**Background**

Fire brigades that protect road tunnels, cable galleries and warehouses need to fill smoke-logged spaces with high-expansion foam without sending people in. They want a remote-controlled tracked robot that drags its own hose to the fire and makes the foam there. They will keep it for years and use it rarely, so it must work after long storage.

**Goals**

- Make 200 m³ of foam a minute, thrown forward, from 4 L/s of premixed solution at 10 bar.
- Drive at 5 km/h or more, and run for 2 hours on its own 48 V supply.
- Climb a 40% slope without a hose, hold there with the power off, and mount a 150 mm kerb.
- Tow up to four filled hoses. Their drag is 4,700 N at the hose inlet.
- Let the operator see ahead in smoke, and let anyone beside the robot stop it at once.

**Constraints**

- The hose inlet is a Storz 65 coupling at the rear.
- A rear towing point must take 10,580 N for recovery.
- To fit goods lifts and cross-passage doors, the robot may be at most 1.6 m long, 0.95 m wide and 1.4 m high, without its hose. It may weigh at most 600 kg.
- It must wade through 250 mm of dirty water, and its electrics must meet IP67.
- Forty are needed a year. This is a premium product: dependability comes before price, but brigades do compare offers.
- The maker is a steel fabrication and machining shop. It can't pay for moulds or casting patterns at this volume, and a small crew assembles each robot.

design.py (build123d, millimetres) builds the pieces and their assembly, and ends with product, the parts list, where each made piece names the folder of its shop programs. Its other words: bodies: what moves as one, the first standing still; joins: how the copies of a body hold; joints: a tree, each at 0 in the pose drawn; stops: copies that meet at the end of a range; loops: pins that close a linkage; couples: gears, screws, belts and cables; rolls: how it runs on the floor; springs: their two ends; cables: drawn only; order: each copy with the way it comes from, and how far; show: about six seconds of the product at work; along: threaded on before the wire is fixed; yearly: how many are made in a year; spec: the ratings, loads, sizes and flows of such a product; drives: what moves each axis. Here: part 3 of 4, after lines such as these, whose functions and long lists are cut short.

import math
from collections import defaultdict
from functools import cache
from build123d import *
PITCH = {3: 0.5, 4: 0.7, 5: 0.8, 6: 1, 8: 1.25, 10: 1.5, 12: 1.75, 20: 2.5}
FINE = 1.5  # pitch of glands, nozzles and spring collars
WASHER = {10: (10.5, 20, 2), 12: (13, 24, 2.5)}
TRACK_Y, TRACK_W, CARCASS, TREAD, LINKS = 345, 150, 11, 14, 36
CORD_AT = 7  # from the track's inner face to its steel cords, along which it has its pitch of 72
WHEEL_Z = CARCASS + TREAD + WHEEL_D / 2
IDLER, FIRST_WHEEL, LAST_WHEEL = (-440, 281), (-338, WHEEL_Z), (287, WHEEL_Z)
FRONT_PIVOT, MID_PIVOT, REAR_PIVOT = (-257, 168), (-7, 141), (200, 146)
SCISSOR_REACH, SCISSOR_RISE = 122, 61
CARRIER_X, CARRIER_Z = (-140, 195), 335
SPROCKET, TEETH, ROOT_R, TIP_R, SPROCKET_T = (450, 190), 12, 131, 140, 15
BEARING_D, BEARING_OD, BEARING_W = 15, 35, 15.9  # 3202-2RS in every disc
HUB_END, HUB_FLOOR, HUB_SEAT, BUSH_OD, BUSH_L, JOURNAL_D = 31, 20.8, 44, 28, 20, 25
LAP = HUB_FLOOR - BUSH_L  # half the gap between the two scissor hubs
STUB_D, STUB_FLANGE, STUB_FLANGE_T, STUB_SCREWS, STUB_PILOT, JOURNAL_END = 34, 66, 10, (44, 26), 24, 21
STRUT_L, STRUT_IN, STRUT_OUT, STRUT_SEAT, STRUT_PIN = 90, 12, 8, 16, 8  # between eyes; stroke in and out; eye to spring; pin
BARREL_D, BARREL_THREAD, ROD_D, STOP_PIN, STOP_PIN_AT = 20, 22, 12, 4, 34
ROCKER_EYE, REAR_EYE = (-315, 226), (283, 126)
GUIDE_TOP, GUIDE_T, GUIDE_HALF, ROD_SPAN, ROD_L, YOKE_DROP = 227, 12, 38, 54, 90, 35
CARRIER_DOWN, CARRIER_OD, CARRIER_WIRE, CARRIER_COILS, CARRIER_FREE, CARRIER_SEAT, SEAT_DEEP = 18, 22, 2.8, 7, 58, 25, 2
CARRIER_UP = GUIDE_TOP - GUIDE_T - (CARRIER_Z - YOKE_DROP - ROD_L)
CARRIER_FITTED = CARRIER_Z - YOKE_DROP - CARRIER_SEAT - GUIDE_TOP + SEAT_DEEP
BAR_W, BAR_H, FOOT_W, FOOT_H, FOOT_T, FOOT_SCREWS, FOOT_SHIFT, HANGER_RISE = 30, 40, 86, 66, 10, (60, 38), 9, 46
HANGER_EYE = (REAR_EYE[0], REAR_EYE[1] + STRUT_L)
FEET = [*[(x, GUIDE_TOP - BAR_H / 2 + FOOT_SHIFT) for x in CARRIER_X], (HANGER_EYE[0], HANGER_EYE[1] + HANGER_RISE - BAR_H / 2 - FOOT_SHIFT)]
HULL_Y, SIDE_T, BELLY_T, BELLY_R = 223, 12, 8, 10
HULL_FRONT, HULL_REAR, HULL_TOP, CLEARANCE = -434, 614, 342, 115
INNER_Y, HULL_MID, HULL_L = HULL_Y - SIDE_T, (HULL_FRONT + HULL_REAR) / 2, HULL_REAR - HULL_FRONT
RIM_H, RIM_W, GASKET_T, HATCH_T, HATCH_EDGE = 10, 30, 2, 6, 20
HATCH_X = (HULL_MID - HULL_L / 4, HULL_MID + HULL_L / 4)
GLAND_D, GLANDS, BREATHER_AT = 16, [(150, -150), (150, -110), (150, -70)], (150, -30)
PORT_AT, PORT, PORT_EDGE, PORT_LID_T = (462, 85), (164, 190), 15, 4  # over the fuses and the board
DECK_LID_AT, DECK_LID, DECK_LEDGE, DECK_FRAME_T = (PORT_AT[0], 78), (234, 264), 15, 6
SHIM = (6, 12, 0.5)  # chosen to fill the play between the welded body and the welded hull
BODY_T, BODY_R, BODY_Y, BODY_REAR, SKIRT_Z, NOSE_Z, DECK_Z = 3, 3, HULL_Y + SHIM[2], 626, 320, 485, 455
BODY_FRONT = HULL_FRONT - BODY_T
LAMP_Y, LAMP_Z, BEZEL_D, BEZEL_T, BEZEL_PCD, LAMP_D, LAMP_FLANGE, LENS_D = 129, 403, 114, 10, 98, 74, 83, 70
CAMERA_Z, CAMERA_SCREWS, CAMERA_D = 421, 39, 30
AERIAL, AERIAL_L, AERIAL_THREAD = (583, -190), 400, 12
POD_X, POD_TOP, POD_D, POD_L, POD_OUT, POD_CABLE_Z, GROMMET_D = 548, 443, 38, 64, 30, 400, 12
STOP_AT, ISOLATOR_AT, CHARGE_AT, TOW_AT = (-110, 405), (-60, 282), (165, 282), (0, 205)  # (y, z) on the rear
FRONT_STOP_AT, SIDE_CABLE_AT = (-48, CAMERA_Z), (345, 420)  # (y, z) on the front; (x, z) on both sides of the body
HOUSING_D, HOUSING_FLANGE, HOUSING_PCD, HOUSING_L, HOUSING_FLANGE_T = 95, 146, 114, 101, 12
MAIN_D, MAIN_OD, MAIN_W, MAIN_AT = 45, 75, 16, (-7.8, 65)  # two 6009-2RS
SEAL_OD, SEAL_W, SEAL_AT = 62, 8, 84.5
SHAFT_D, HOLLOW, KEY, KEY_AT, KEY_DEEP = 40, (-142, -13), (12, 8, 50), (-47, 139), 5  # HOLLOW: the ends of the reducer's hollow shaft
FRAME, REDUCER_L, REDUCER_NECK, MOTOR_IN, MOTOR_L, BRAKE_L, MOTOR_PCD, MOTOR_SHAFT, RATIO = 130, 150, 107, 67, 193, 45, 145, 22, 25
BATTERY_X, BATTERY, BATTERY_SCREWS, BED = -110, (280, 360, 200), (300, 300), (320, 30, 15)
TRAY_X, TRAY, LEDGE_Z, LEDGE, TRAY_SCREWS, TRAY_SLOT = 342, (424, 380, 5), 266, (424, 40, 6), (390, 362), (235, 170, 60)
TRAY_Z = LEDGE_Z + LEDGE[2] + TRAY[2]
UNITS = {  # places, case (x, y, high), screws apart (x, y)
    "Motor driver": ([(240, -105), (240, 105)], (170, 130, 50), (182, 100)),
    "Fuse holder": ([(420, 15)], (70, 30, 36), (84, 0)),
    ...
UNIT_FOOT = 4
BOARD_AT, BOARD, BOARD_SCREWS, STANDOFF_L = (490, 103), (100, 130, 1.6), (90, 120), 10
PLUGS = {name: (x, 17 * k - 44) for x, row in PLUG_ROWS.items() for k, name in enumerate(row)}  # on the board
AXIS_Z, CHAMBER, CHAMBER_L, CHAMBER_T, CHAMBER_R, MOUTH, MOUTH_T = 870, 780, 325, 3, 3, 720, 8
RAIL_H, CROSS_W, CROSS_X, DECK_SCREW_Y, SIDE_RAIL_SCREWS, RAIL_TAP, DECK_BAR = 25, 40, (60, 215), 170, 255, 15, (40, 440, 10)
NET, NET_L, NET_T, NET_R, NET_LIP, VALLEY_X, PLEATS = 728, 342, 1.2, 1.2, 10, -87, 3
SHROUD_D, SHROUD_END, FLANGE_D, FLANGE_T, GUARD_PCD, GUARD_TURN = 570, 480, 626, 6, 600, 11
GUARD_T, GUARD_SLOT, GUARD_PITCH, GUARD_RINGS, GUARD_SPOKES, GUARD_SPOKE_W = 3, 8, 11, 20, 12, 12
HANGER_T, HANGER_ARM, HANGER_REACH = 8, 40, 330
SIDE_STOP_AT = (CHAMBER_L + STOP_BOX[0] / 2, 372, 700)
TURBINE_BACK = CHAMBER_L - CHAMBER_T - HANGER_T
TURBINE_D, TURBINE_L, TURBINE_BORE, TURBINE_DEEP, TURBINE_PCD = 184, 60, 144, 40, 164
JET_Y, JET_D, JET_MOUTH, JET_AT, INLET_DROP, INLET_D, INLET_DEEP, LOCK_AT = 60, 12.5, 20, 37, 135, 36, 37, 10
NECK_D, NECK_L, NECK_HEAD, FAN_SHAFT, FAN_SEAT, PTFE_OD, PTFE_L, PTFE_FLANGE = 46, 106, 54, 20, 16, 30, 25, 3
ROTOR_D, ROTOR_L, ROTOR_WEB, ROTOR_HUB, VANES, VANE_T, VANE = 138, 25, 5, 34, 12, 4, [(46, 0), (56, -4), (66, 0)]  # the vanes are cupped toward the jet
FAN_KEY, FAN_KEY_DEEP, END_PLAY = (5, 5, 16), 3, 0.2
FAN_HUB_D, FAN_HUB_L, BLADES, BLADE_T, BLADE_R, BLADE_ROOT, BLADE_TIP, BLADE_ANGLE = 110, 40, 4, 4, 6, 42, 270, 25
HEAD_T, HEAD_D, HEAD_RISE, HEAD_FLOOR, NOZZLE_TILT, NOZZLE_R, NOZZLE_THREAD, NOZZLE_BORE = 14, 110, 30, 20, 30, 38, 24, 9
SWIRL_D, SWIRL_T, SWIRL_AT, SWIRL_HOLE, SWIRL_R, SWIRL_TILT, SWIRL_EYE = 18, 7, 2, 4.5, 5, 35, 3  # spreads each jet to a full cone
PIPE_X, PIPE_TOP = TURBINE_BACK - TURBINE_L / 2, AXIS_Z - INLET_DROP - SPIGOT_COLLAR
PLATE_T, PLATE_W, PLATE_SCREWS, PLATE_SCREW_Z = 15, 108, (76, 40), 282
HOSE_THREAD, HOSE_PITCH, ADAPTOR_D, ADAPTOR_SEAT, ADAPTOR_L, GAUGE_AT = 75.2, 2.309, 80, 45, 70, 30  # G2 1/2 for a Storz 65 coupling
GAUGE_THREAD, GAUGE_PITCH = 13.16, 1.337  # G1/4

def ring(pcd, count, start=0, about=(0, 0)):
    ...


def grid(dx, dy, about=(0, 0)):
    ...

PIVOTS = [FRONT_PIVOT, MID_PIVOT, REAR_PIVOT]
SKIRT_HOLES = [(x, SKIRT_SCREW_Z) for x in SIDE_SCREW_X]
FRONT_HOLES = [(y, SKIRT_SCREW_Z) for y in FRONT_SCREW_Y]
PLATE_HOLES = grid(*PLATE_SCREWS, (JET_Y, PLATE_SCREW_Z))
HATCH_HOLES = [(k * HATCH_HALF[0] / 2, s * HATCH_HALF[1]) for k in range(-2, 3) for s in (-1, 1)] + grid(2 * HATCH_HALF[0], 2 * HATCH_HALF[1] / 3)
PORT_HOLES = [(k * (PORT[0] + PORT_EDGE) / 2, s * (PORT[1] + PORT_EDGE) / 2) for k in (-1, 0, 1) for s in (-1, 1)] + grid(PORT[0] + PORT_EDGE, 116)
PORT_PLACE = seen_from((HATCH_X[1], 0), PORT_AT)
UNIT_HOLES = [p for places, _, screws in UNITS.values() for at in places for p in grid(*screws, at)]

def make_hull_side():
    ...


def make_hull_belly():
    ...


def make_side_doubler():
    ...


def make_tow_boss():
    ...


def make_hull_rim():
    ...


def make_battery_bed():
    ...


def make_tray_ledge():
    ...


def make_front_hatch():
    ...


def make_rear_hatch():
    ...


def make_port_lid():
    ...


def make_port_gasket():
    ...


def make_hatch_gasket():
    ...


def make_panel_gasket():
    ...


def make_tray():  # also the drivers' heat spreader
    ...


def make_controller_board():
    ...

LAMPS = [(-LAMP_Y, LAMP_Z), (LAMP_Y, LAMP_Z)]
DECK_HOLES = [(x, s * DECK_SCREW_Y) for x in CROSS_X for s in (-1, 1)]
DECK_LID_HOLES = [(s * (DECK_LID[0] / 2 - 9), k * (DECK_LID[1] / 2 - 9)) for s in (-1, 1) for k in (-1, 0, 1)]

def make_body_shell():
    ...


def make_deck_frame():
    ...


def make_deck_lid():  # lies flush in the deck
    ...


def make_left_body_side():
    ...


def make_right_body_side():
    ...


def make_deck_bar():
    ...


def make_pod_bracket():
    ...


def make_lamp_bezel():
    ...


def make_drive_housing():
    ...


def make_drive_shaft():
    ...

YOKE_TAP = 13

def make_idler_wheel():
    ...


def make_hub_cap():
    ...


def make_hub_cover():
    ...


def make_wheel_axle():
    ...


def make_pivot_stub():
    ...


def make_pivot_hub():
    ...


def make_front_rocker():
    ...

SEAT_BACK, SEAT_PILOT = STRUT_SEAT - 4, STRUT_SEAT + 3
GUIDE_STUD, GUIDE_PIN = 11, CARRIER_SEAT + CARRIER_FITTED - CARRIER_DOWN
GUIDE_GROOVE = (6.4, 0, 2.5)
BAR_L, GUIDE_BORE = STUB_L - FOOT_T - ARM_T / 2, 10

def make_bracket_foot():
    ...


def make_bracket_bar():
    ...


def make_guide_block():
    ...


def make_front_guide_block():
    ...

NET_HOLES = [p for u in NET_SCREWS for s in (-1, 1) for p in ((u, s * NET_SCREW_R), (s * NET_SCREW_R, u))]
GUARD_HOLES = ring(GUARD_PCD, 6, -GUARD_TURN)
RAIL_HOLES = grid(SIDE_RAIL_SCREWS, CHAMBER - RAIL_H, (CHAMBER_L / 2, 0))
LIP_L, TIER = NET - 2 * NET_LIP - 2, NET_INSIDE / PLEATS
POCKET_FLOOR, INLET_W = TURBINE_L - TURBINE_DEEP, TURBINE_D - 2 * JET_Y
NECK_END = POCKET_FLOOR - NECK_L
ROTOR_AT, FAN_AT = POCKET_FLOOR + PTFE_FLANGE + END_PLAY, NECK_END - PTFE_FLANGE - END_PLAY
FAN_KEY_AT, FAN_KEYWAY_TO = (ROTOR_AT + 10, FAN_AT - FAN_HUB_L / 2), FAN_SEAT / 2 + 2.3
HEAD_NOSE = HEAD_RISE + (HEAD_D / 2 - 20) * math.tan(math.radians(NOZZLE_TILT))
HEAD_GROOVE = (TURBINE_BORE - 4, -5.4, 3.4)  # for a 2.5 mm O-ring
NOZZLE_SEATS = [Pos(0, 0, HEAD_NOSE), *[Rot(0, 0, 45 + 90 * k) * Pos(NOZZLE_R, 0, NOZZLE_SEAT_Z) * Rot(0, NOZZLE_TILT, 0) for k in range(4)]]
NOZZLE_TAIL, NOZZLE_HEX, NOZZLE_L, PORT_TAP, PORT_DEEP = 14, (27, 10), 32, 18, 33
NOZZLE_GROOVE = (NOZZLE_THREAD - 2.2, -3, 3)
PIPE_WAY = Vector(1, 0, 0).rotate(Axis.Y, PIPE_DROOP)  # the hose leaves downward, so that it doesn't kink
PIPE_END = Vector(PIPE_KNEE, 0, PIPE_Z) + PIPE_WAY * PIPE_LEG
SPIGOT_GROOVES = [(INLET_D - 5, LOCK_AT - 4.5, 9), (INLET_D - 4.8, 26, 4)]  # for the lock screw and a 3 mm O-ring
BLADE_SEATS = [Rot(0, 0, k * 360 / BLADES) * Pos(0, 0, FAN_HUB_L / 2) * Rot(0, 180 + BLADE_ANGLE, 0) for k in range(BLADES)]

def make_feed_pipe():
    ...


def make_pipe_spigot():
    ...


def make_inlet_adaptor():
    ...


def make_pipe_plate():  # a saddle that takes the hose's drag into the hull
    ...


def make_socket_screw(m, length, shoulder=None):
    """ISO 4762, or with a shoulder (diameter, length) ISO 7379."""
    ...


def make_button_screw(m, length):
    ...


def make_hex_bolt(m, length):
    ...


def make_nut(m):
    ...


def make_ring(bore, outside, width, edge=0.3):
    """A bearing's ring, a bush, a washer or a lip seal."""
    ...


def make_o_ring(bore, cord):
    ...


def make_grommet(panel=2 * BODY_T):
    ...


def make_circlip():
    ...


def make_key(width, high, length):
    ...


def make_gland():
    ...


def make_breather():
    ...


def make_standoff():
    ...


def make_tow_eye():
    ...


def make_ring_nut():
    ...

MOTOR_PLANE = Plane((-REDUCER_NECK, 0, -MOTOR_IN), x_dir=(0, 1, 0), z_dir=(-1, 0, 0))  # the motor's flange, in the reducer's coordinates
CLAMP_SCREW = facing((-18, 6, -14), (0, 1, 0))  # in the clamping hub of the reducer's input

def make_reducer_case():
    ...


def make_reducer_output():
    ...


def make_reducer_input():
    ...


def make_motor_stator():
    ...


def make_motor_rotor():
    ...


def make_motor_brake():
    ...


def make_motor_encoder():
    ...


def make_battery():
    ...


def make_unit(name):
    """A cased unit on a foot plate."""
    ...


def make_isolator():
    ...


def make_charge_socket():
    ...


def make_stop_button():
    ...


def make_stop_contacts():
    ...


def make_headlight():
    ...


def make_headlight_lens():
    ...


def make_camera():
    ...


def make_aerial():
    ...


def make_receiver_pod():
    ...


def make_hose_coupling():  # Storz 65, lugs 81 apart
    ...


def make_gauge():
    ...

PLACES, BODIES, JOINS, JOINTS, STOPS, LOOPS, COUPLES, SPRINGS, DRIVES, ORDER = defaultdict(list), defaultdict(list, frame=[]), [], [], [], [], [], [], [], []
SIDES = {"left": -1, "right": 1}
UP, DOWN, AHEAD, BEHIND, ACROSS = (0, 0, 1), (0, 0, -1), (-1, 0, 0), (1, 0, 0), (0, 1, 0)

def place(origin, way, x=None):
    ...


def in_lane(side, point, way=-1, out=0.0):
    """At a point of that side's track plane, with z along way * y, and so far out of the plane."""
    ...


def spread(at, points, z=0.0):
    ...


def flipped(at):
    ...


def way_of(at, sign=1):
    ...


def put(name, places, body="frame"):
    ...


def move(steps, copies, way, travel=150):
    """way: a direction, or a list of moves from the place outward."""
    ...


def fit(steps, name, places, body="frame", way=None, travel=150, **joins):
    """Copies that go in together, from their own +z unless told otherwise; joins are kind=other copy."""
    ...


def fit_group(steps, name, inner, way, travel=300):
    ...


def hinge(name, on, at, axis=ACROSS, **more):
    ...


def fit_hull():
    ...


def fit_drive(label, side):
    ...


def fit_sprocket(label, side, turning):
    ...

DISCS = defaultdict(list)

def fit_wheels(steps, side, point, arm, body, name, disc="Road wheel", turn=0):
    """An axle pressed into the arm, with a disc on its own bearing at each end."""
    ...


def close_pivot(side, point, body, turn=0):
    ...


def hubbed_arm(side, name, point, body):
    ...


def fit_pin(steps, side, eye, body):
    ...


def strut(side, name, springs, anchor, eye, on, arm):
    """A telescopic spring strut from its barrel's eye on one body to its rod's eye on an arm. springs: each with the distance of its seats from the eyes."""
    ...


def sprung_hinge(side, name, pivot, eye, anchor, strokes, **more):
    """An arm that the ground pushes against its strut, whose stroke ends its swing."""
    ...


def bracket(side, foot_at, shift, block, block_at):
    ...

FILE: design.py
def fit_suspension(label, side):
    out = (0, side, 0)
    for pivot in PIVOTS:
        wall = place((pivot[0], side * HULL_Y, pivot[1]), out)
        fit(ORDER, "Pivot stub", wall)
        fit(ORDER, "Socket screw M8x20", spread(wall, grid(*STUB_SCREWS), STUB_FLANGE_T), travel=200)
    blocks = []
    for foot, name in zip(FEET, ("Front guide block", "Guide block")):
        steps, block, screws = bracket(side, foot, -FOOT_SHIFT, name, (foot[0], GUIDE_TOP))
        fit(steps, "Guide bush", spread(Pos(foot[0], side * TRACK_Y, GUIDE_TOP - GUIDE_T), grid(ROD_SPAN, 0)), press=block)
        fit_group(ORDER, f"{label} {name.lower()} bracket", steps, out)
        fit(ORDER, "Socket screw M10x20", screws, way=[(0, side * 60, 0), (0, side * 140, 0)])
        blocks.append(block)
    for x, word, block in zip(CARRIER_X, ("front", "rear"), blocks):
        body, steps, base = f"{label} {word} carrier", [], Pos(x, side * TRACK_Y, CARRIER_Z - YOKE_DROP)
        coil_copy = fit(ORDER, "Carrier spring", base * Pos(0, 0, -CARRIER_SEAT - CARRIER_FITTED))
        yoke = fit(steps, "Roller yoke", in_lane(side, (x, CARRIER_Z)), body)
        guide = fit(steps, "Spring guide", base, body, way=DOWN)
        fit_wheels(steps, side, (x, CARRIER_Z), yoke, body, f"{label} {word} roller", turn=10)
        fit_group(ORDER, f"{body} assembly", steps, UP)
        rods = put("Guide rod", [flipped(at) for at in spread(base, grid(ROD_SPAN, 0))], body)
        move(ORDER, rods, [(0, 0, -110), (0, side * 150, 0)])
        JOINTS.insert(0, {"name": body, "type": "slide", "on": "frame", "moves": body, "at": tuple(base.position), "axis": UP, "range": [-CARRIER_DOWN, CARRIER_UP], "holds_by": "load"})
        STOPS.extend([{"joint": body, "at": -CARRIER_DOWN, "between": [guide, block]}, {"joint": body, "at": CARRIER_UP, "between": [rods[0], block]}])
        SPRINGS.append({"copy": coil_copy, "from": ["frame", (x, side * TRACK_Y, GUIDE_TOP - SEAT_DEEP)], "to": [body, (x, side * TRACK_Y, CARRIER_Z - YOKE_DROP - CARRIER_SEAT)]})

    body = f"{label} rocker"
    steps, arm = hubbed_arm(side, "Front rocker", FRONT_PIVOT, body)
    fit_wheels(steps, side, IDLER, arm, body, f"{label} idler", "Idler wheel")
    fit_wheels(steps, side, FIRST_WHEEL, arm, body, f"{label} wheel 1", turn=35)
    fit_group(ORDER, f"{body} assembly", steps, out)
    close_pivot(side, FRONT_PIVOT, body)
    anchor = (ROCKER_EYE[0] + STRUT_L, ROCKER_EYE[1])
    steps, strokes = strut(side, f"{label} front strut", {"Front spring": STRUT_SEAT}, anchor, ROCKER_EYE, "frame", body)
    fit_group(ORDER, f"{label} front strut", steps, UP)
    fit_pin(ORDER, side, anchor, "frame")
    fit_pin(ORDER, side, ROCKER_EYE, body)
    sprung_hinge(side, body, FRONT_PIVOT, ROCKER_EYE, anchor, strokes)

    arms = {-1: f"{label} front scissor", 1: f"{label} rear scissor"}  # by the side of the pivot that the wheel is on
    eyes = {s: (MID_PIVOT[0] + s * STRUT_L / 2, MID_PIVOT[1] + SCISSOR_RISE) for s in arms}
    for s in (-side, side):
        steps, at = [], in_lane(side, MID_PIVOT) * Rot(0, 90 + 90 * s, 0)
        arm = fit(steps, "Scissor arm", at, arms[s])
        fit(steps, "Pivot bush", at * Pos(0, 0, LAP), arms[s], press=arm)
        fit_wheels(steps, side, (MID_PIVOT[0] + s * SCISSOR_REACH, WHEEL_Z), arm, arms[s], f"{label} wheel {2 + (s > 0)}", turn=15)
        if s == side:
            fit(ORDER, "Thrust washer", in_lane(side, MID_PIVOT, side, -0.75), arms[-side])
        fit_group(ORDER, f"{arms[s]} assembly", steps, out)
    close_pivot(side, MID_PIVOT, arms[side])
    steps, strokes = strut(side, f"{label} middle strut", {"Red spring": STRUT_SEAT}, eyes[1], eyes[-1], arms[1], arms[-1])
    fit_group(ORDER, f"{label} middle strut", steps, UP)
    for s in arms:
        fit_pin(ORDER, side, eyes[s], arms[s])
        sprung_hinge(side, arms[s], MID_PIVOT, eyes[s], eyes[-s], strokes, after={arms[-s]: 0})  # the pair also rocks as one, as far as ground and track let it

    body = f"{label} rear arm"
    steps, arm = hubbed_arm(side, "Rear arm", REAR_PIVOT, body)
    damper, strokes = strut(side, f"{label} rear strut", {"Helper spring": SEAT_PILOT, "Red spring": STRUT_SEAT}, HANGER_EYE, REAR_EYE, "frame", body)
    fit_group(steps, f"{label} rear strut", damper, UP)
    fit_pin(steps, side, REAR_EYE, body)
    hanger, _, screws = bracket(side, FEET[2], FOOT_SHIFT, "Strut hanger", HANGER_EYE)
    fit_group(steps, f"{label} hanger bracket", hanger, UP)
    fit_pin(steps, side, HANGER_EYE, "frame")
    fit_wheels(steps, side, LAST_WHEEL, arm, body, f"{label} wheel 4", turn=30)
    fit_group(ORDER, f"{body} assembly", steps, out)
    fit(ORDER, "Socket screw M10x20", screws, travel=200)
    close_pivot(side, REAR_PIVOT, body)
    sprung_hinge(side, body, REAR_PIVOT, REAR_EYE, HANGER_EYE, strokes)


def fit_running_gear(label, side, shaft):
    fit_suspension(label, side)
    sprocket = fit_sprocket(label, side, shaft)
    track = put("Track", in_lane(side, (0, 0)))[0]
    ORDER.append({"put": [track], "in_place": "wound"})  # it is endless: it goes on sideways with the sprocket in it, while the outer discs are off
    COUPLES.extend({"follows": wheel, "drive": f"{label} sprocket", "between": [copy, sprocket], "belt": track} for wheel, copy in DISCS[side])


def fit_electrics():
    floor = Pos(BATTERY_X, 0, CLEARANCE + BELLY_T + BED[2])
    fit(ORDER, "Battery", floor, travel=260)
    fit(ORDER, "Socket screw M8x16", spread(floor, grid(*BATTERY_SCREWS), 5), travel=260)
    steps, top = [], Pos(0, 0, TRAY_Z)
    fit(steps, "Tray", top * Pos(0, 0, -TRAY[2]))
    for name, (points, _, _) in UNITS.items():
        fit(steps, name, spread(top, points))
    fit(steps, "Button screw M5x10", spread(top, UNIT_HOLES, UNIT_FOOT))
    fit(steps, "Standoff", spread(top, grid(*BOARD_SCREWS, BOARD_AT)))
    fit(steps, "Controller board", top * Pos(*BOARD_AT, STANDOFF_L))
    fit(steps, "Socket screw M3x6", spread(top, grid(*BOARD_SCREWS, BOARD_AT), STANDOFF_L + BOARD[2]))
    fit_group(ORDER, "electronics", steps, UP)
    fit(ORDER, "Button screw M6x12", spread(top, grid(*TRAY_SCREWS, (TRAY_X, 0))))
    for name, at in zip(("Front hatch", "Rear hatch"), HATCHES):
        fit(ORDER, "Hatch gasket", at * Pos(0, 0, -GASKET_T))
        fit(ORDER, name, at)
        fit(ORDER, "Cable gland", spread(at, GLANDS, HATCH_T))
        fit(ORDER, "Sealing screw M6x16", spread(at, HATCH_HOLES, HATCH_T))
    fit(ORDER, "Breather", HATCHES[0] * Pos(*BREATHER_AT, HATCH_T))
    port = HATCHES[1] * Pos(*PORT_PLACE, HATCH_T)
    fit(ORDER, "Port gasket", port)
    fit(ORDER, "Port lid", port * Pos(0, 0, GASKET_T))
    fit(ORDER, "Sealing screw M5x12", spread(port, PORT_HOLES, GASKET_T + PORT_LID_T))

def fit_body():
    feed = []
    pipe = fit(feed, "Feed pipe", Pos(0, JET_Y, 0))
    fit(feed, "Pipe plate", place((HULL_REAR, 0, 0), BEHIND), way=DOWN, weld=pipe)
    fit(feed, "Inlet adaptor", INLET, weld=pipe)
    spigot = Pos(PIPE_X, JET_Y, AXIS_Z - INLET_DROP)
    fit(feed, "Pipe spigot", spigot, weld=pipe)
    fit_group(ORDER, "feed", feed, BEHIND, 400)
    fit(ORDER, "Hex bolt M8x25", spread(place((HULL_REAR + PLATE_T, 0, 0), BEHIND), PLATE_HOLES))
    weldment, steps = [], []
    shell = fit(weldment, "Body shell", Pos())
    fit(weldment, "Deck bar", [Pos(x, 0, DECK_Z - BODY_T - DECK_BAR[2]) for x in CROSS_X], way=DOWN, weld=shell)
    lid = Pos(*DECK_LID_AT, DECK_Z - BODY_T)
    fit(weldment, "Deck frame", lid * Pos(0, 0, -DECK_FRAME_T), way=DOWN, weld=shell)
    left = fit(weldment, "Left body side", place((0, -BODY_Y, 0), (0, -1, 0)), weld=shell)
    right = fit(weldment, "Right body side", place((0, BODY_Y + BODY_T, 0), (0, -1, 0)), way=ACROSS, weld=shell)
    pod = Pos(POD_X, -BODY_Y - BODY_T, POD_TOP) * Rot(0, 0, -90)
    fit(weldment, "Pod bracket", pod, way=(0, -1, 0), weld=left)
    fit_group(steps, "body weldment", weldment, UP)
    fit(steps, "Grommet", place((POD_X, -BODY_Y - BODY_T, POD_CABLE_Z), (0, -1, 0)), snap=left)
    for side, wall in zip(SIDES.values(), (left, right)):
        fit(steps, "Side grommet", place((SIDE_CABLE_AT[0], side * (BODY_Y + BODY_T / 2), SIDE_CABLE_AT[1]), (0, side, 0)), snap=wall)
    fit(steps, "Receiver pod", pod * Pos(POD_OUT, 0), way=DOWN)
    fit(steps, "Ring nut", pod * Pos(POD_OUT, 0, BODY_T) * Rot(0, 0, 60))
    for y, z in LAMPS:
        at = place((BODY_FRONT, y, z), AHEAD)
        move(steps, put("Headlight", at) + put("Headlight lens", at), AHEAD)
        fit(steps, "Lamp bezel", at)
        fit(steps, "Button screw M5x20", spread(at, ring(BEZEL_PCD, 4, 45), BEZEL_T))
        fit(steps, "Lock nut M5", [flipped(nut) for nut in spread(at, ring(BEZEL_PCD, 4, 45), -BODY_T)], way=[(60, 0, 0), (0, 0, -160)])
    window = place((HULL_FRONT, 0, CAMERA_Z), AHEAD)
    fit(steps, "Camera", window, way=[(20, 0, 0), (0, 0, -160)])
    fit(steps, "Button screw M4x12", spread(window, grid(CAMERA_SCREWS, CAMERA_SCREWS), BODY_T))
    fit(steps, "Aerial", Pos(*AERIAL, DECK_Z))
    fit(steps, "Lock nut M12", flipped(Pos(*AERIAL, DECK_Z - BODY_T)))
    for stop, inward in ((place((BODY_REAR, *STOP_AT), BEHIND), -30), (place((BODY_FRONT, *FRONT_STOP_AT), AHEAD), 30)):
        fit(steps, "Stop button", stop)
        fit(steps, "Stop contacts", flipped(stop * Pos(0, 0, -BODY_T)), way=[(inward, 0, 0), (0, 0, -140)])
    fit_group(ORDER, "red body", steps, UP, 520)
    fit(ORDER, "Button screw M6x12", [place((BODY_FRONT, *p), AHEAD) for p in FRONT_HOLES], travel=200)
    for side in SIDES.values():
        fit(ORDER, "Shim", [place((x, side * HULL_Y, z), (0, side, 0)) for x, z in SKIRT_HOLES], way=[(0, 0, -25), (0, side * 200, 0)])
        fit(ORDER, "Button screw M6x12", [place((x, side * (BODY_Y + BODY_T), z), (0, side, 0)) for x, z in SKIRT_HOLES], way=[(0, side * 20, 0), (0, 0, 300)])
    fit(ORDER, "Deck lid", lid)
    fit(ORDER, "Button screw M5x10", spread(lid, DECK_LID_HOLES, BODY_T))
    fit(ORDER, "Spigot O-ring", spigot * Pos(0, 0, SPIGOT_GROOVES[1][1] + SPIGOT_GROOVES[1][2] / 2))
    fit(ORDER, "Hose coupling", INLET * Pos(0, 0, ADAPTOR_SEAT))
    fit(ORDER, "Pressure gauge", place((INLET * Pos(ADAPTOR_D / 2, 0, GAUGE_AT)).position, ACROSS), travel=350)


def fit_generator():
    axis, floor, weldment, rails, steps = place((0, 0, AXIS_Z), BEHIND), Pos(0, 0, AXIS_Z - CHAMBER / 2), [], [], []
    hood = fit(weldment, "Chamber hood", axis)
    base = fit(weldment, "Chamber floor", floor, way=DOWN, weld=hood)
    back = fit(weldment, "Chamber back", axis * Pos(0, 0, CHAMBER_L - CHAMBER_T), weld=[hood, base])
    turbine = place((TURBINE_BACK, 0, AXIS_Z), AHEAD, (0, -1, 0))
    fit(weldment, "Turbine hanger", turbine * Pos(0, 0, -HANGER_T), travel=400, weld=back)
    fit(weldment, "Chamber mouth", axis, way=AHEAD, weld=[hood, base])
    shroud = fit(weldment, "Shroud", axis * Pos(0, 0, CHAMBER_L), weld=back)
    fit(weldment, "Shroud flange", axis * Pos(0, 0, SHROUD_END - FLANGE_T), weld=shroud)
    stop_seats = [place((SIDE_STOP_AT[0], s * SIDE_STOP_AT[1], SIDE_STOP_AT[2]), (0, s, 0)) for s in SIDES.values()]
    fit(weldment, "Stop box", stop_seats, way=BEHIND, weld=back)
    fit_group(steps, "chamber", weldment, UP)
    beams = put("Cross rail", [Pos(x, 0, DECK_Z) for x in CROSS_X])
    outer = [Pos(CHAMBER_L / 2, s * (CHAMBER - RAIL_H) / 2, DECK_Z) for s in SIDES.values()]
    first = fit(rails, "Side rail", outer[0])
    move(rails, beams, UP)
    JOINS.extend([beam, first, "weld"] for beam in beams)
    fit(rails, "Side rail", outer[1], weld=beams)
    fit_group(steps, "rails", rails, DOWN)
    for s in SIDES.values():
        fit(steps, "Socket screw M6x16", spread(floor, [p for p in RAIL_HOLES if s * p[1] > 0], CHAMBER_T), way=[(0, 0, 100), (0, -s * 60, 0), (-400, 0, 0)])

    unit, spindle, fan = [], [], []
    body = fit(unit, "Turbine body", turbine)
    neck = fit(unit, "Bearing neck", turbine, press=body)
    fit(unit, "Turbine seal", turbine * Pos(0, 0, POCKET_FLOOR - PTFE_L - 7), press=neck)
    fit(unit, "Turbine bush", turbine * Pos(0, 0, POCKET_FLOOR), press=neck)
    fit(unit, "Turbine bush", flipped(turbine * Pos(0, 0, NECK_END)), press=neck)
    fit(spindle, "Turbine shaft", turbine, "fan")
    keys = [turbine * Pos(FAN_SEAT / 2 - FAN_KEY_DEEP, 0, z) for z in FAN_KEY_AT]
    fit(spindle, "Fan key", keys[0], "fan", way=(0, -1, 0))
    fit(spindle, "Turbine rotor", turbine * Pos(0, 0, ROTOR_AT), "fan")
    fit(spindle, "Washer M12", turbine * Pos(0, 0, ROTOR_AT + ROTOR_L), "fan")
    fit(spindle, "Lock nut M12", turbine * Pos(0, 0, ROTOR_AT + ROTOR_L + WASHER[12][2]), "fan")
    fit_group(unit, "turbine spindle", spindle, AHEAD)
    fit(unit, "Fan key", keys[1], "fan", way=(0, -1, 0))
    fit_group(steps, "turbine", unit, AHEAD, 550)
    head, lid = [], turbine * Pos(0, 0, TURBINE_L)
    fit(head, "Spray head", lid)
    fit(head, "Head O-ring", lid * Pos(0, 0, HEAD_GROOVE[1] + HEAD_GROOVE[2] / 2), way=BEHIND)
    for k, seat in enumerate(NOZZLE_SEATS):
        parts, at = [], lid * seat * Rot(0, 0, 30)
        nozzle = fit(parts, "Nozzle", at)
        fit(parts, "Swirl core", at * Pos(0, 0, SWIRL_AT), way=way_of(at, -1), press=nozzle)
        fit_group(head, f"nozzle {k + 1}", parts, way_of(at))
    fit_group(steps, "spray head", head, AHEAD, 400)
    fit(steps, "Socket screw M6x80", spread(lid, ring(TURBINE_PCD, 6), HEAD_T), travel=400)
    boss = turbine * Pos(0, 0, FAN_AT - FAN_HUB_L)
    hub = fit(fan, "Fan hub", boss, "fan")
    for seat in BLADE_SEATS:
        fit(fan, "Fan blade", boss * seat * Pos(0, 0, -BLADE_T / 2), "fan", way=tuple(Plane(boss * seat).y_dir), weld=hub)
    fit_group(steps, "fan wheel", fan, BEHIND)
    fit(steps, "Washer M12", flipped(boss), "fan")
    fit(steps, "Lock nut M12", flipped(boss) * Pos(0, 0, WASHER[12][2]), "fan")
    hinge("fan", "frame", turbine, BEHIND)
    fit(steps, "Fan guard", axis * Pos(0, 0, SHROUD_END))
    fit(steps, "Hex bolt M8x20", spread(axis, GUARD_HOLES, SHROUD_END + GUARD_T))
    for at in spread(axis, GUARD_HOLES, SHROUD_END - FLANGE_T):
        fit(steps, "Lock nut M8", flipped(at), way=[(-30, 0, 0), (0, at.position.Y, at.position.Z - AXIS_Z)])
    fit_group(ORDER, "generator", steps, UP, 460)
    fit(ORDER, "Set screw", place((PIPE_X, JET_Y + SPIGOT_GROOVES[0][0] / 2 + 16, AXIS_Z - INLET_DROP + LOCK_AT), ACROSS), way=[(0, 40, 0), (-900, 0, 0)])
    for name, z in (("Washer M10", 0), ("Socket screw M10x45", WASHER[10][2])):
        fit(ORDER, name, spread(floor, DECK_HOLES, CHAMBER_T + z), way=[(0, 0, 100), (-800, 0, 0)])

    for s, stop in zip(SIDES.values(), stop_seats):
        fit(ORDER, "Stop button", stop)
        fit(ORDER, "Stop contacts", flipped(stop * Pos(0, 0, -CHAMBER_T)), way=[(0, -s * 15, 0), (250, 0, 0)])

    net, centre = [], Pos(0, 0, AXIS_Z)
    walls = [fit(net, "Net wall", centre * Rot(90, 0, 0))]
    pleats = [fit(net, "Net pleat", centre * Pos(0, 0, (k - 1) * TIER), way=BEHIND, travel=400, weld=walls[0]) for k in range(PLEATS)]
    walls.append(fit(net, "Net wall", centre * Rot(-90, 0, 0), weld=pleats))
    for turn in (0, 180):
        fit(net, "Net wall", centre * Rot(turn, 0, 0), weld=walls)
    fit_group(ORDER, "net", net, [(-20, 0, 0), (0, 0, 800)])
    fit(ORDER, "Socket screw M8x10", [flipped(at) for at in spread(axis, NET_HOLES, -NET_T)], travel=600)


INLET = place(PIPE_END + Vector(0, JET_Y, 0), tuple(PIPE_WAY))
HATCHES = [Pos(x, 0, HULL_TOP + RIM_H + GASKET_T) * Rot(0, 0, turn) for x, turn in zip(HATCH_X, (180, 0))]
fit_hull()
SHAFTS = {label: fit_drive(label, side) for label, side in SIDES.items()}
fit_electrics()
fit_body()
for LABEL, SIDE in SIDES.items():
    fit_running_gear(LABEL, SIDE, SHAFTS[LABEL])
fit_generator()


# ---------------------------------------------------------------- list of pieces
def made(name, material, finish, folder=None, **more):
    return {name: {"folder": folder or name.lower().replace(" ", "_"), "material": material, "finish": finish, **more}}


def bought(name, sold_as, material=None, finish=None, grams=None, **more):
    return {name: {"bought": sold_as, **{k: v for k, v in (("material", material), ("finish", finish), ("grams", grams)) if v}, **more}}


def thread(male, d, start, end, pitch=None, at=Pos()):
    return {"male": male, "d": d, "pitch": pitch or PITCH[d], "from": tuple((at * Pos(0, 0, start)).position), "to": tuple((at * Pos(0, 0, end)).position)}


MILD, TOUGH, SHAFT_STEEL, STAINLESS, ALLOY, SHEET_ALLOY = "mild steel S235", "structural steel S355", "steel C45", "stainless steel 304", "aluminium 6061-T6", "aluminium 5052-H32"
RED, BLACK, PLATED, BRIGHT, ANODISED = "#dc3328 paint", "black paint", "nickel", "stainless steel", "#141414 anodised aluminium"
MOTOR = "brushless servo motor 48 V 3 kW 3000 rpm, 130 frame, IP65, with 24 V 16 N m spring brake and encoder"
REDUCER = "right-angle bevel reducer 25:1, 700 N m, hollow shaft 40"
LAMP, STOP = "LED headlight 24 V 10 W, IP67", "sealed emergency stop switch 22 mm, latching, 2 NC, 24 V 6 A, IP67"
SCREWS = {"Socket screw": "ISO4762", "Button screw": "ISO7380", "Hex bolt": "ISO4017", "Lock nut": "ISO7040", "Washer": "ISO7089"}
# Every screw in a tapped hole, and the spring collars, go in with thread sealant, which locks them and seals the hull's tapped holes.
PIECES = [
    *[made(name, MILD, BLACK) for name in ("Hull side", "Side doubler", "Hull rim", "Battery bed", "Tray ledge", "Front hatch", "Rear hatch", "Port lid", "Cross rail", "Side rail")],
    *[made(name, MILD, RED) for name in ("Body shell", "Left body side", "Right body side", "Deck bar", "Deck frame", "Deck lid", "Pod bracket", "Chamber hood", "Chamber floor",
                                         "Chamber mouth", "Chamber back", "Shroud", "Shroud flange", "Turbine hanger", "Stop box")],
    *[made(name, TOUGH, PLATED) for name in ("Front rocker", "Scissor arm", "Rear arm", "Bracket foot", "Bracket bar", "Guide block", "Front guide block", "Strut hanger",
                                             "Pivot washer", "End washer")],
    *[made(name, SHAFT_STEEL, PLATED) for name in ("Road wheel", "Idler wheel", "Wheel axle", "Pivot stub", "Pivot hub", "Strut rod", "Sprocket hub")],
    *[made(name, ALLOY, ANODISED) for name in ("Hub cap", "Hub cover", "Lamp bezel")],
    *[made(name, ALLOY, "anodised aluminium") for name in ("Turbine body", "Bearing neck", "Fan hub")],
    *[made(name, STAINLESS, BRIGHT) for name in ("Net wall", "Net pleat", "Fan guard", "Turbine shaft", "Feed pipe", "Pipe spigot", "Inlet adaptor", "Pipe plate", "Sprocket cap")],
    made("Roller yoke", TOUGH, PLATED, threads=[thread(False, 8, 0, -YOKE_TAP, at=place((0, -YOKE_DROP, 0), (0, -1, 0)))]),
    made("Spring guide", SHAFT_STEEL, PLATED, threads=[thread(True, 8, GUIDE_GROOVE[2], GUIDE_STUD)]),
    made("Strut barrel", SHAFT_STEEL, PLATED, threads=[thread(True, BARREL_THREAD, SEAT_BACK, SEAT_PILOT + 1, FINE)]),
    made("Spring collar", SHAFT_STEEL, PLATED, threads=[thread(False, BARREL_THREAD, SEAT_BACK, SEAT_PILOT, FINE)]),
    made("Front spring", "spring steel", "silver paint", "strut_spring"),
    made("Red spring", "spring steel", RED, "strut_spring"),
    made("Helper spring", "spring steel", RED),
    made("Carrier spring", "spring steel", "silver paint"),
    *[made(name, TOUGH, BLACK) for name in ("Hull belly", "Tow boss")],
    made("Drive housing", SHAFT_STEEL, BLACK),
    made("Drive shaft", "alloy steel 42CrMo4", "blackened steel"),
    made("Sprocket", "wear steel 450 HB", BLACK),
    *[made(name, "rubber EPDM", "black rubber") for name in ("Hatch gasket", "Port gasket", "Panel gasket")],
    made("Tray", SHEET_ALLOY, "aluminium"),
    made("Controller board", "FR4", "green plastic"),
    made("Turbine bush", "PTFE", "black plastic"),  # with 25% carbon, since the rear one runs dry
    *[made(name, "brass C360", "brass") for name in ("Turbine rotor", "Swirl core")],
    made("Spray head", ALLOY, "anodised aluminium", threads=[thread(False, NOZZLE_THREAD, 0, -PORT_TAP, FINE, seat) for seat in NOZZLE_SEATS]),
    made("Nozzle", "brass C360", "brass", threads=[thread(True, NOZZLE_THREAD, NOZZLE_GROOVE[1], -NOZZLE_TAIL, FINE)]),
    made("Fan blade", SHEET_ALLOY, "anodised aluminium"),
    *[bought(name, f"{SCREWS[kind]} {size}", finish=BRIGHT) for name in PLACES for kind, _, size in [name.rpartition(" ")] if kind in SCREWS],
    bought("Set screw", "ISO4026 M8x16", finish=BRIGHT),
    bought("Stop pin", "slotted spring pin ISO 8752 4 x 20, heavy duty, 11.24 kN", "spring steel", "oiled spring steel", 1.172),
    *[bought(f"Sealing screw M{m}x{length}", f"self-sealing button head screw M{m} x {length}, O-ring under the head", "stainless steel", BRIGHT, grams, threads=[thread(True, m, 0, -length)])
      for m, length, grams in ((5, 12, 2.6), (6, 16, 4.6))],
    bought("Bonded seal", "bonded seal M10, 10.7 x 16 x 1.5, nitrile, 400 bar", "steel", "zinc steel", 1),
    bought("Shim", "shim ring DIN 988 6 x 12 x 0.5", "stainless steel", BRIGHT, 0.3),
    bought("Cable gland", "GLAND M16"),
    bought("Breather", "pressure-equalising vent plug M16 x 1.5, IP67", "pa6", "black plastic", 6, threads=[thread(True, GLAND_D, 0, -8, FINE)]),
    bought("Grommet", "rubber grommet for a 12 mm hole, 12 x 8, 6 mm panel", "rubber", "black rubber", 1, flexible=True),
    bought("Side grommet", "rubber grommet for a 12 mm hole, 12 x 8, 3 mm panel", "rubber", "black rubber", 0.8, flexible=True),
    bought("Track", "rubber track 150 x 72 x 36, flame-retardant, with steel cores and cords", "rubber", "black rubber", 19000, flexible=True),
    *[bought(f"Wheel bearing {which} ring", "double-row ball bearing 3202-2RS, 15 x 35 x 15.9", "bearing steel", "steel", grams) for which, grams in (("inner", 24), ("outer", 42))],
    *[bought(f"Main bearing {which} ring", "ball bearing 6009-2RS, 45 x 75 x 16", "bearing steel", "steel", grams) for which, grams in (("inner", 90), ("outer", 155))],
    bought("Circlip", "shaft circlip DIN 471 15 x 1, groove 14.3 x 1.1", "spring steel", "blackened spring steel", 0.7),
    bought("Pivot bush", "wrapped composite bush 25 x 28 x 20", "bronze", "bronze", 19),
    bought("Guide bush", "wrapped composite bush 8 x 10 x 12", "bronze", "bronze", 2.5),
    bought("Thrust washer", "composite thrust washer 26 x 44 x 1.5", "bronze", "bronze", 11),
    bought("Strut pin", "shoulder screw 8 x 25, M6, ISO 7379, class 12.9, nickel-plated", "alloy steel", PLATED, 17, threads=[thread(True, 6, 0, -11)]),
    bought("Guide rod", "shoulder screw 8 x 90, M6, ISO 7379, class 12.9, nickel-plated", "alloy steel", PLATED, 43, threads=[thread(True, 6, 0, -11)]),
    bought("Drive key", "round-ended key 12 x 8 x 50, steel C45", "steel", "steel", 36),
    bought("Fan key", "parallel key DIN6885 A 5 x 5 x 16, stainless", "stainless steel", BRIGHT, 3),
    bought("Shaft seal", "twin-lip shaft seal 45 x 62 x 8, NBR", "rubber", "black rubber", 26),
    bought("Turbine seal", "pressure rotary shaft seal 20 x 30 x 7, 10 bar, fkm", "rubber", "black rubber", 6),
    bought("Housing O-ring", "O-ring 131 x 3, NBR", "rubber NBR", "black rubber", 3.6),
    bought("Spigot O-ring", "O-ring 31 x 3, EPDM", "rubber EPDM", "black rubber", 1),
    bought("Head O-ring", "O-ring 140 x 2.5, EPDM", "rubber EPDM", "black rubber", 2.5),
    bought("Reducer case", REDUCER, "cast iron", "dark grey paint", 13000,
           threads=[*[thread(False, 10, 0, -22, at=Pos(*p)) for p in ring(HOUSING_PCD, 6)], *[thread(False, 8, 0, -14, at=MOTOR_PLANE.location * Pos(*p)) for p in ring(MOTOR_PCD, 4, 45)]]),
    bought("Reducer output", REDUCER, "steel", "steel", 2400),
    bought("Reducer input", REDUCER, "steel", "steel", 600, threads=[thread(False, 6, -7, -22, at=CLAMP_SCREW.location)]),
    bought("Motor stator", MOTOR, "aluminium", BLACK, 10500),
    bought("Motor rotor", MOTOR, "steel", "steel", 4200),
    bought("Motor brake", MOTOR, "steel", "dark grey paint", 3200),
    bought("Motor encoder", MOTOR, "aluminium", "black plastic", 200),
    bought("Battery", "lithium-ion battery pack 48 V 92 Ah, steel case, with BMS protection and thermistor", "steel", "blue paint", 44000),
    bought("Motor driver", "brushless motor driver 48 V, 75 A, 200 A peak, RS-485, with precharge", "aluminium", ANODISED, 1800),
    bought("Fuse holder", "fuse holder with ANL fuse 200 A 80 V", "pa6", "black plastic", 160),
    bought("Control fuse", "fuse holder with blade fuse 7.5 A 58 V", "pa6", "black plastic", 20),
    bought("Contactor", "sealed DC contactor 48 V 250 A, 24 V coil", "pa6", "grey plastic", 430),
    bought("Converter", "DC-DC converter 48 V to 24 V 150 W", "aluminium", "aluminium", 320),
    bought("Video transmitter", "video transmitter 24 V 5 W", "aluminium", "aluminium", 140),
    bought("Standoff", "hexagon standoff M3 x 10, male-female", "brass", "brass", 2, threads=[thread(True, 3, 0, -6), thread(False, 3, STANDOFF_L, STANDOFF_L - 7)]),
    bought("Isolator", "battery isolator switch 48 V 275 A, IP67", "pa6", "red plastic", 260),
    bought("Charge socket", "charge socket 48 V 30 A with cap, IP67", "pa6", "black plastic", 140),
    bought("Stop button", STOP, "pa6", "red plastic", 28, threads=[thread(True, 22, -0.5, -13, FINE)]),
    bought("Stop contacts", STOP, "pa6", "grey plastic", 32, threads=[thread(False, 22, 0, 11, FINE)]),
    bought("Headlight", LAMP, "aluminium", "chrome", 260),
    bought("Headlight lens", LAMP, "glass", "clear", 50),
    bought("Camera", "thermal camera 24 V 3 W, IP67", "aluminium", ANODISED, 240, threads=[thread(False, 4, 0, -10, at=Pos(*p)) for p in grid(CAMERA_SCREWS, CAMERA_SCREWS)]),
    bought("Aerial", "whip aerial 400, stud M12", "stainless steel", BRIGHT, 180, threads=[thread(True, AERIAL_THREAD, 0, -20)]),
    bought("Receiver pod", "radio remote-control receiver 5 V, IP67 housing", "stainless steel", BRIGHT, 280, threads=[thread(True, 6, 0, 10)]),
    bought("Ring nut", "ring nut M6", "steel", RED, 22, threads=[thread(False, 6, 0, 8)]),
    bought("Tow eye", "towing eye bolt M20, 1200 kg, forged, zinc-plated", "steel", "zinc steel", 450, threads=[thread(True, 20, 0, -30, 2.5)]),
    bought("Hose coupling", "Storz 65 fire hose coupling, G2 1/2 female, with gasket", "aluminium", "aluminium", 700, threads=[thread(False, HOSE_THREAD, 0, 25, HOSE_PITCH)]),
    bought("Pressure gauge", "glycerine-filled stainless pressure gauge 63, 16 bar, G1/4", "stainless steel", BRIGHT, 190, threads=[thread(True, GAUGE_THREAD, 0, -13, GAUGE_PITCH)]),
]


# ---------------------------------------------------------------- cables
def cable(d, finish, *stations):
    """Stations are (x, y, z), or (x, y, z, direction) where the cable leaves a terminal or passes a gland."""
    points = [Vector(*station[:3]) for station in stations]
    ways = [station[3] if len(station) > 3 else tuple(round(v, 3) for v in ((points[k] - points[k - 1]).normalized() + (points[k + 1] - points[k]).normalized()).normalized())
            for k, station in enumerate(stations)]
    return {"d": d, "finish": f"{finish} rubber", "through": [["frame", tuple(point), way] for point, way in zip(points, ways)]}


def terminal(name, side, along=0, high=22, copy=0, arriving=False):
    """On the wall of a unit on the tray that faces the way side."""
    places, case, _ = UNITS[name]
    x, y = (places[copy][k] + side[k] * case[k] / 2 + abs(side[1 - k]) * along for k in range(2))
    return x, y, TRAY_Z + high, tuple(-v if arriving else v for v in side)


def plug(name, arriving=False):
    x, y = BOARD_AT[0] + PLUGS[name][0], BOARD_AT[1] + PLUGS[name][1]
    return [(x, y, TRAY_Z + STANDOFF_L + BOARD[2] + z, DOWN if arriving else UP) for z in (0, 12)][::-1 if arriving else 1]


def gland(hatch, k):
    return [(*(HATCHES[hatch] * Pos(*GLANDS[k], HATCH_T + z)).position, UP) for z in (-8, 25)]


def socket(y):
    return BATTERY_X + BATTERY[0] / 2 + 15, y, CLEARANCE + BELLY_T + BED[2] + 172, BEHIND


def panel_stud(at, y, z, way):
    return HULL_REAR + GASKET_T - 44, at[0] + y, at[1] + z, way


def control_fuse(along, way):
    ((x, y),), case, _ = UNITS["Control fuse"]
    return x + along, y, TRAY_Z + case[2], way


def drive_cables(label, side):
    k, inward, axis = side > 0, (0, -side, 0), side * (INNER_Y - MOTOR_IN)
    tail, box = SPROCKET[0] - REDUCER_NECK - MOTOR_L, axis - side * 80
    phases = [cable(8, "orange", terminal("Motor driver", inward, x - UNITS["Motor driver"][0][k][0], 30, k), (x, side * 11, 278, DOWN), (x, side * 22, 226), (x, box, SPROCKET[1], (0, side, 0)))
              for x in (tail + 65, tail + 83, tail + 101)]
    encoder = cable(5, "grey", (tail - BRAKE_L - 10, axis, SPROCKET[1] + 30, UP), (tail - BRAKE_L - 6, axis, 275), terminal("Motor driver", AHEAD, side * 30, 22, k, True))
    brake = cable(4, "black", (tail - BRAKE_L / 2, axis - side * 62, SPROCKET[1], inward), (165, side * 8, 215), (270, side * 5, 240), (305, 8 + side * 4, 282), (350, 38 + side * 3, 296),
                  (415, 52 + side * 3, 322), *plug(f"{label} brake", True))
    return [*phases, encoder, brake]


def side_stop(side):
    """From the grommet in the body's side up to the contacts behind the chamber."""
    (x, z), (box_x, box_y, box_z), out = SIDE_CABLE_AT, SIDE_STOP_AT, (0, side, 0)
    return [(x, side * (BODY_Y - 18), z, out), (x, side * (BODY_Y + 15), z, out), (x + 5, side * 285, box_z - 80, UP), (box_x, side * (box_y - CHAMBER_T - 44), box_z, out)]


WALL_Y, FRONT_RUN = INNER_Y - 15, -265
CABLES = [
    cable(11, "red", socket(0), (200, 0, 318), terminal("Fuse holder", AHEAD, arriving=True)),
    cable(11, "red", terminal("Fuse holder", BEHIND), panel_stud(ISOLATOR_AT, 10, 12, BEHIND)),
    cable(11, "red", panel_stud(ISOLATOR_AT, -10, 12, AHEAD), terminal("Contactor", BEHIND, high=30, arriving=True)),
    cable(11, "red", terminal("Contactor", AHEAD, high=22), terminal("Motor driver", BEHIND, 5, 22, 0, True)),
    cable(11, "red", terminal("Contactor", AHEAD, high=44), (388, -61, 323), (374, -27, 324), (373, 22, 323), (359, 56, 319), terminal("Motor driver", BEHIND, -35, 38, 1, True)),
    *[cable(11, "black", socket(side * 22), terminal("Motor driver", AHEAD, -side * 35, 26, side > 0, True)) for side in SIDES.values()],
    cable(8, "orange", panel_stud(CHARGE_AT, 8, 12, AHEAD), (500, WALL_Y, 296, AHEAD), (135, WALL_Y, 296, AHEAD), (85, 140, 284), (90, 70, 280), (*socket(30)[:2], 300, AHEAD)),
    cable(3, "red", panel_stud(ISOLATOR_AT, -4, 20, AHEAD), (545, -25, 314), control_fuse(6, DOWN)),
    cable(3, "red", control_fuse(-6, UP), (495, 14, 318), (470, 14, 340), (405, 30, 340), terminal("Converter", (0, -1, 0), high=20, arriving=True)),
    cable(3, "black", terminal("Motor driver", BEHIND, 0, 16, 1), terminal("Converter", AHEAD, -10, 16, arriving=True)),
    cable(5, "grey", terminal("Converter", ACROSS, 0, 20), (410, 184, 304), (440, 155, 328), *plug("supply", True)),
    cable(4, "grey", *plug("drivers"), (425, 98, 336), (365, 135, 326), terminal("Motor driver", BEHIND, 40, 30, 1, True)),
    cable(4, "grey", terminal("Motor driver", AHEAD, 0, 36, 1), (128, 70, 326), (128, -70, 326), terminal("Motor driver", AHEAD, 0, 36, 0, True)),
    *[each for label, side in SIDES.items() for each in drive_cables(label, side)],
    cable(4, "black", *plug("contactor"), (510, 30, 326), (458, -12, 328), terminal("Contactor", ACROSS, high=48, arriving=True)),
    cable(4, "yellow", *plug("stop"), (536, 40, 330), (512, -35, 324), *gland(1, 2), (530, -92, STOP_AT[1] + 4), (BODY_REAR - BODY_T - 44, *STOP_AT, BEHIND)),
    cable(5, "yellow", (BODY_REAR - BODY_T - 44, STOP_AT[0] + 7, STOP_AT[1] + 11, AHEAD), (530, -98, 430), (440, -100, 425, AHEAD), (-180, -100, 425, AHEAD), (-300, -70, 432),
          (HULL_FRONT + 44, FRONT_STOP_AT[0] - 7, FRONT_STOP_AT[1], AHEAD)),
    cable(5, "yellow", (BODY_REAR - BODY_T - 44, STOP_AT[0] - 7, STOP_AT[1] + 11, AHEAD), (520, -126, 432), (420, -160, 428), *side_stop(-1)),
    cable(5, "yellow", (HULL_FRONT + 44, FRONT_STOP_AT[0] + 7, FRONT_STOP_AT[1], BEHIND), (-300, -30, 436), (-200, 60, 430), (-110, 120, 425, BEHIND), (270, 120, 425, BEHIND), *side_stop(1)),
    cable(4, "grey", *plug("receiver"), (546, 70, 336), (535, -60, 326), *gland(1, 1), (525, -150, 410), (POD_X, -INNER_Y, POD_CABLE_Z, (0, -1, 0)),
          (POD_X, -BODY_Y - BODY_T - POD_OUT + POD_D / 2, POD_CABLE_Z, (0, -1, 0))),
    cable(4, "black", *plug("video"), (556, 60, 326), (550, -100, 316), terminal("Video transmitter", BEHIND, 12, 12, arriving=True)),
    cable(4, "black", terminal("Video transmitter", BEHIND, -8, 16), *gland(1, 0), (528, -164, 410), (562, -180, 412), (*AERIAL, DECK_Z - 20, UP)),
    cable(5, "black", terminal("Video transmitter", AHEAD, -10, 14), (340, -WALL_Y, 320, AHEAD), (FRONT_RUN + 20, -WALL_Y, 320, AHEAD), (-290, -140, 316), (-315, 70, 316), *gland(0, 1),
          (-330, 60, 420), (HULL_FRONT + 55, 0, CAMERA_Z, AHEAD)),
    cable(4, "black", *plug("right lamp"), (415, WALL_Y, 330, AHEAD), (FRONT_RUN, WALL_Y, 330, AHEAD), (-308, 168, 326), *gland(0, 0), (BODY_FRONT + 50, LAMP_Y, LAMP_Z, AHEAD)),
    cable(4, "black", *plug("left lamp"), (425, 160, 332), (380, WALL_Y, 318, AHEAD), (FRONT_RUN + 15, WALL_Y, 318, AHEAD), (-290, 150, 305), (-312, 95, 312), *gland(0, 2), (-318, 20, 410),
          (-335, -95, LAMP_Z), (BODY_FRONT + 50, -LAMP_Y, LAMP_Z, AHEAD)),
]


def driven(roll, steer=0, **springs):
    turn = math.degrees(roll / (ROOT_R + CORD_AT))
    move_to = {"roll": roll, **{f"{label} sprocket": round(turn + side * steer, 1) for label, side in SIDES.items()}}
    for joint in JOINTS:
        kind = joint["name"].split()[-1]
        if kind in ("rocker", "scissor", "arm", "carrier"):
            move_to[joint["name"]] = round(springs.get(kind, 0) * max(joint["range"], key=abs), 1) + 0
    return {"move": move_to, "seconds": 0.9, "steady": True}


NOZZLE_TIP = TURBINE_BACK - TURBINE_L - HEAD_NOSE - NOZZLE_L

if __name__ == "__main__":
    assembly = Compound(children=[
        *[at * make_hull_belly() for at in PLACES["Hull belly"]],  # Hull belly
        *[at * make_hull_side() for at in PLACES["Hull side"]],  # Hull side
        *[at * make_side_doubler() for at in PLACES["Side doubler"]],  # Side doubler
        *[at * make_tow_boss() for at in PLACES["Tow boss"]],  # Tow boss
        *[at * make_battery_bed() for at in PLACES["Battery bed"]],  # Battery bed
        *[at * make_tray_ledge() for at in PLACES["Tray ledge"]],  # Tray ledge
        *[at * make_hull_rim() for at in PLACES["Hull rim"]],  # Hull rim
        *[at * make_tow_eye() for at in PLACES["Tow eye"]],  # Tow eye
        *[at * make_panel_gasket() for at in PLACES["Panel gasket"]],  # Panel gasket
        *[at * make_isolator() for at in PLACES["Isolator"]],  # Isolator
        *[at * make_charge_socket() for at in PLACES["Charge socket"]],  # Charge socket
        *[at * make_button_screw(5, 12) for at in PLACES["Sealing screw M5x12"]],  # Sealing screw M5x12
        *[at * make_reducer_case() for at in PLACES["Reducer case"]],  # Reducer case
        *[at * make_reducer_output() for at in PLACES["Reducer output"]],  # Reducer output
        *[at * make_reducer_input() for at in PLACES["Reducer input"]],  # Reducer input
        *[at * make_motor_stator() for at in PLACES["Motor stator"]],  # Motor stator
        *[at * make_motor_rotor() for at in PLACES["Motor rotor"]],  # Motor rotor
        *[at * make_motor_brake() for at in PLACES["Motor brake"]],  # Motor brake
        *[at * make_motor_encoder() for at in PLACES["Motor encoder"]],  # Motor encoder
        *[at * make_socket_screw(8, 25) for at in PLACES["Socket screw M8x25"]],  # Socket screw M8x25
        *[at * make_drive_shaft() for at in PLACES["Drive shaft"]],  # Drive shaft
        *[at * make_ring(MAIN_D, 55, MAIN_W, 0.8) for at in PLACES["Main bearing inner ring"]],  # Main bearing inner ring
        *[at * make_ring(55.1, MAIN_OD, MAIN_W, 0.8) for at in PLACES["Main bearing outer ring"]],  # Main bearing outer ring
        *[at * make_drive_housing() for at in PLACES["Drive housing"]],  # Drive housing
        *[at * make_ring(MAIN_D, SEAL_OD, SEAL_W, 0.8) for at in PLACES["Shaft seal"]],  # Shaft seal
        *[at * make_o_ring(131, 3) for at in PLACES["Housing O-ring"]],  # Housing O-ring
        *[at * make_key(*KEY) for at in PLACES["Drive key"]],  # Drive key
        *[at * make_ring(10.7, 16, 1.5, 0.1) for at in PLACES["Bonded seal"]],  # Bonded seal
        *[at * make_socket_screw(10, 40) for at in PLACES["Socket screw M10x40"]],  # Socket screw M10x40
        *[at * make_battery() for at in PLACES["Battery"]],  # Battery
        *[at * make_socket_screw(8, 16) for at in PLACES["Socket screw M8x16"]],  # Socket screw M8x16
        *[at * make_tray() for at in PLACES["Tray"]],  # Tray
        *[at * make_unit("Motor driver") for at in PLACES["Motor driver"]],  # Motor driver
        *[at * make_unit("Fuse holder") for at in PLACES["Fuse holder"]],  # Fuse holder
        *[at * make_unit("Control fuse") for at in PLACES["Control fuse"]],  # Control fuse
        *[at * make_unit("Contactor") for at in PLACES["Contactor"]],  # Contactor
        *[at * make_unit("Converter") for at in PLACES["Converter"]],  # Converter
        *[at * make_unit("Video transmitter") for at in PLACES["Video transmitter"]],  # Video transmitter
        *[at * make_button_screw(5, 10) for at in PLACES["Button screw M5x10"]],  # Button screw M5x10
        *[at * make_standoff() for at in PLACES["Standoff"]],  # Standoff
        *[at * make_controller_board() for at in PLACES["Controller board"]],  # Controller board
        *[at * make_socket_screw(3, 6) for at in PLACES["Socket screw M3x6"]],  # Socket screw M3x6
        *[at * make_button_screw(6, 12) for at in PLACES["Button screw M6x12"]],  # Button screw M6x12
        *[at * make_hatch_gasket() for at in PLACES["Hatch gasket"]],  # Hatch gasket
        *[at * make_front_hatch() for at in PLACES["Front hatch"]],  # Front hatch
        *[at * make_rear_hatch() for at in PLACES["Rear hatch"]],  # Rear hatch
        *[at * make_gland() for at in PLACES["Cable gland"]],  # Cable gland
        *[at * make_button_screw(6, 16) for at in PLACES["Sealing screw M6x16"]],  # Sealing screw M6x16
        *[at * make_breather() for at in PLACES["Breather"]],  # Breather
        *[at * make_port_gasket() for at in PLACES["Port gasket"]],  # Port gasket
        *[at * make_port_lid() for at in PLACES["Port lid"]],  # Port lid
        *[at * make_feed_pipe() for at in PLACES["Feed pipe"]],  # Feed pipe
        *[at * make_pipe_plate() for at in PLACES["Pipe plate"]],  # Pipe plate
        *[at * make_inlet_adaptor() for at in PLACES["Inlet adaptor"]],  # Inlet adaptor
        *[at * make_pipe_spigot() for at in PLACES["Pipe spigot"]],  # Pipe spigot

        *[at * make_hex_bolt(8, 16) for at in PLACES["Hex bolt M8x16"]],  # Hex bolt M8x16
        *[at * make_hex_bolt(8, 25) for at in PLACES["Hex bolt M8x25"]],  # Hex bolt M8x25
        *[at * make_body_shell() for at in PLACES["Body shell"]],  # Body shell
        *[at * make_deck_bar() for at in PLACES["Deck bar"]],  # Deck bar
        *[at * make_deck_frame() for at in PLACES["Deck frame"]],  # Deck frame
        *[at * make_ring(*SHIM, 0.05) for at in PLACES["Shim"]],  # Shim
        *[at * make_deck_lid() for at in PLACES["Deck lid"]],  # Deck lid
        *[at * make_left_body_side() for at in PLACES["Left body side"]],  # Left body side
        *[at * make_right_body_side() for at in PLACES["Right body side"]],  # Right body side
        *[at * make_pod_bracket() for at in PLACES["Pod bracket"]],  # Pod bracket
        *[at * make_grommet() for at in PLACES["Grommet"]],  # Grommet
        *[at * make_grommet(BODY_T) for at in PLACES["Side grommet"]],  # Side grommet
        *[at * make_receiver_pod() for at in PLACES["Receiver pod"]],  # Receiver pod
        *[at * make_ring_nut() for at in PLACES["Ring nut"]],  # Ring nut
        *[at * make_headlight() for at in PLACES["Headlight"]],  # Headlight
        *[at * make_headlight_lens() for at in PLACES["Headlight lens"]],  # Headlight lens
        *[at * make_lamp_bezel() for at in PLACES["Lamp bezel"]],  # Lamp bezel
        *[at * make_button_screw(5, 20) for at in PLACES["Button screw M5x20"]],  # Button screw M5x20
        *[at * make_nut(5) for at in PLACES["Lock nut M5"]],  # Lock nut M5
        *[at * make_camera() for at in PLACES["Camera"]],  # Camera
        *[at * make_button_screw(4, 12) for at in PLACES["Button screw M4x12"]],  # Button screw M4x12
        *[at * make_aerial() for at in PLACES["Aerial"]],  # Aerial
        *[at * make_nut(12) for at in PLACES["Lock nut M12"]],  # Lock nut M12
        *[at * make_stop_button() for at in PLACES["Stop button"]],  # Stop button
        *[at * make_stop_contacts() for at in PLACES["Stop contacts"]],  # Stop contacts
        *[at * make_o_ring(31, 3) for at in PLACES["Spigot O-ring"]],  # Spigot O-ring
        *[at * make_hose_coupling() for at in PLACES["Hose coupling"]],  # Hose coupling
        *[at * make_gauge() for at in PLACES["Pressure gauge"]],  # Pressure gauge
        *[at * make_pivot_stub() for at in PLACES["Pivot stub"]],  # Pivot stub
        *[at * make_socket_screw(8, 20) for at in PLACES["Socket screw M8x20"]],  # Socket screw M8x20
        *[at * make_bracket_foot() for at in PLACES["Bracket foot"]],  # Bracket foot
        *[at * make_bracket_bar() for at in PLACES["Bracket bar"]],  # Bracket bar
        *[at * make_front_guide_block() for at in PLACES["Front guide block"]],  # Front guide block
        *[at * make_ring(8.08, GUIDE_BORE, GUIDE_T, 0.2) for at in PLACES["Guide bush"]],  # Guide bush
        *[at * make_socket_screw(10, 20) for at in PLACES["Socket screw M10x20"]],  # Socket screw M10x20
        *[at * make_guide_block() for at in PLACES["Guide block"]],  # Guide block
        *[at * make_front_rocker() for at in PLACES["Front rocker"]],  # Front rocker
        *[at * make_pivot_hub() for at in PLACES["Pivot hub"]],  # Pivot hub
        *[at * make_ring(JOURNAL_D, BUSH_OD, BUSH_L, 0.4) for at in PLACES["Pivot bush"]],  # Pivot bush
        *[at * make_wheel_axle() for at in PLACES["Wheel axle"]],  # Wheel axle
        *[at * make_hub_cover() for at in PLACES["Hub cover"]],  # Hub cover
        *[at * make_idler_wheel() for at in PLACES["Idler wheel"]],  # Idler wheel
        *[at * make_ring(BEARING_D, 21.4, BEARING_W, 0.5) for at in PLACES["Wheel bearing inner ring"]],  # Wheel bearing inner ring
        *[at * make_ring(21.5, BEARING_OD, BEARING_W, 0.5) for at in PLACES["Wheel bearing outer ring"]],  # Wheel bearing outer ring
        *[at * make_circlip() for at in PLACES["Circlip"]],  # Circlip
        *[at * make_hub_cap() for at in PLACES["Hub cap"]],  # Hub cap
        *[at * make_button_screw(4, 40) for at in PLACES["Button screw M4x40"]],  # Button screw M4x40
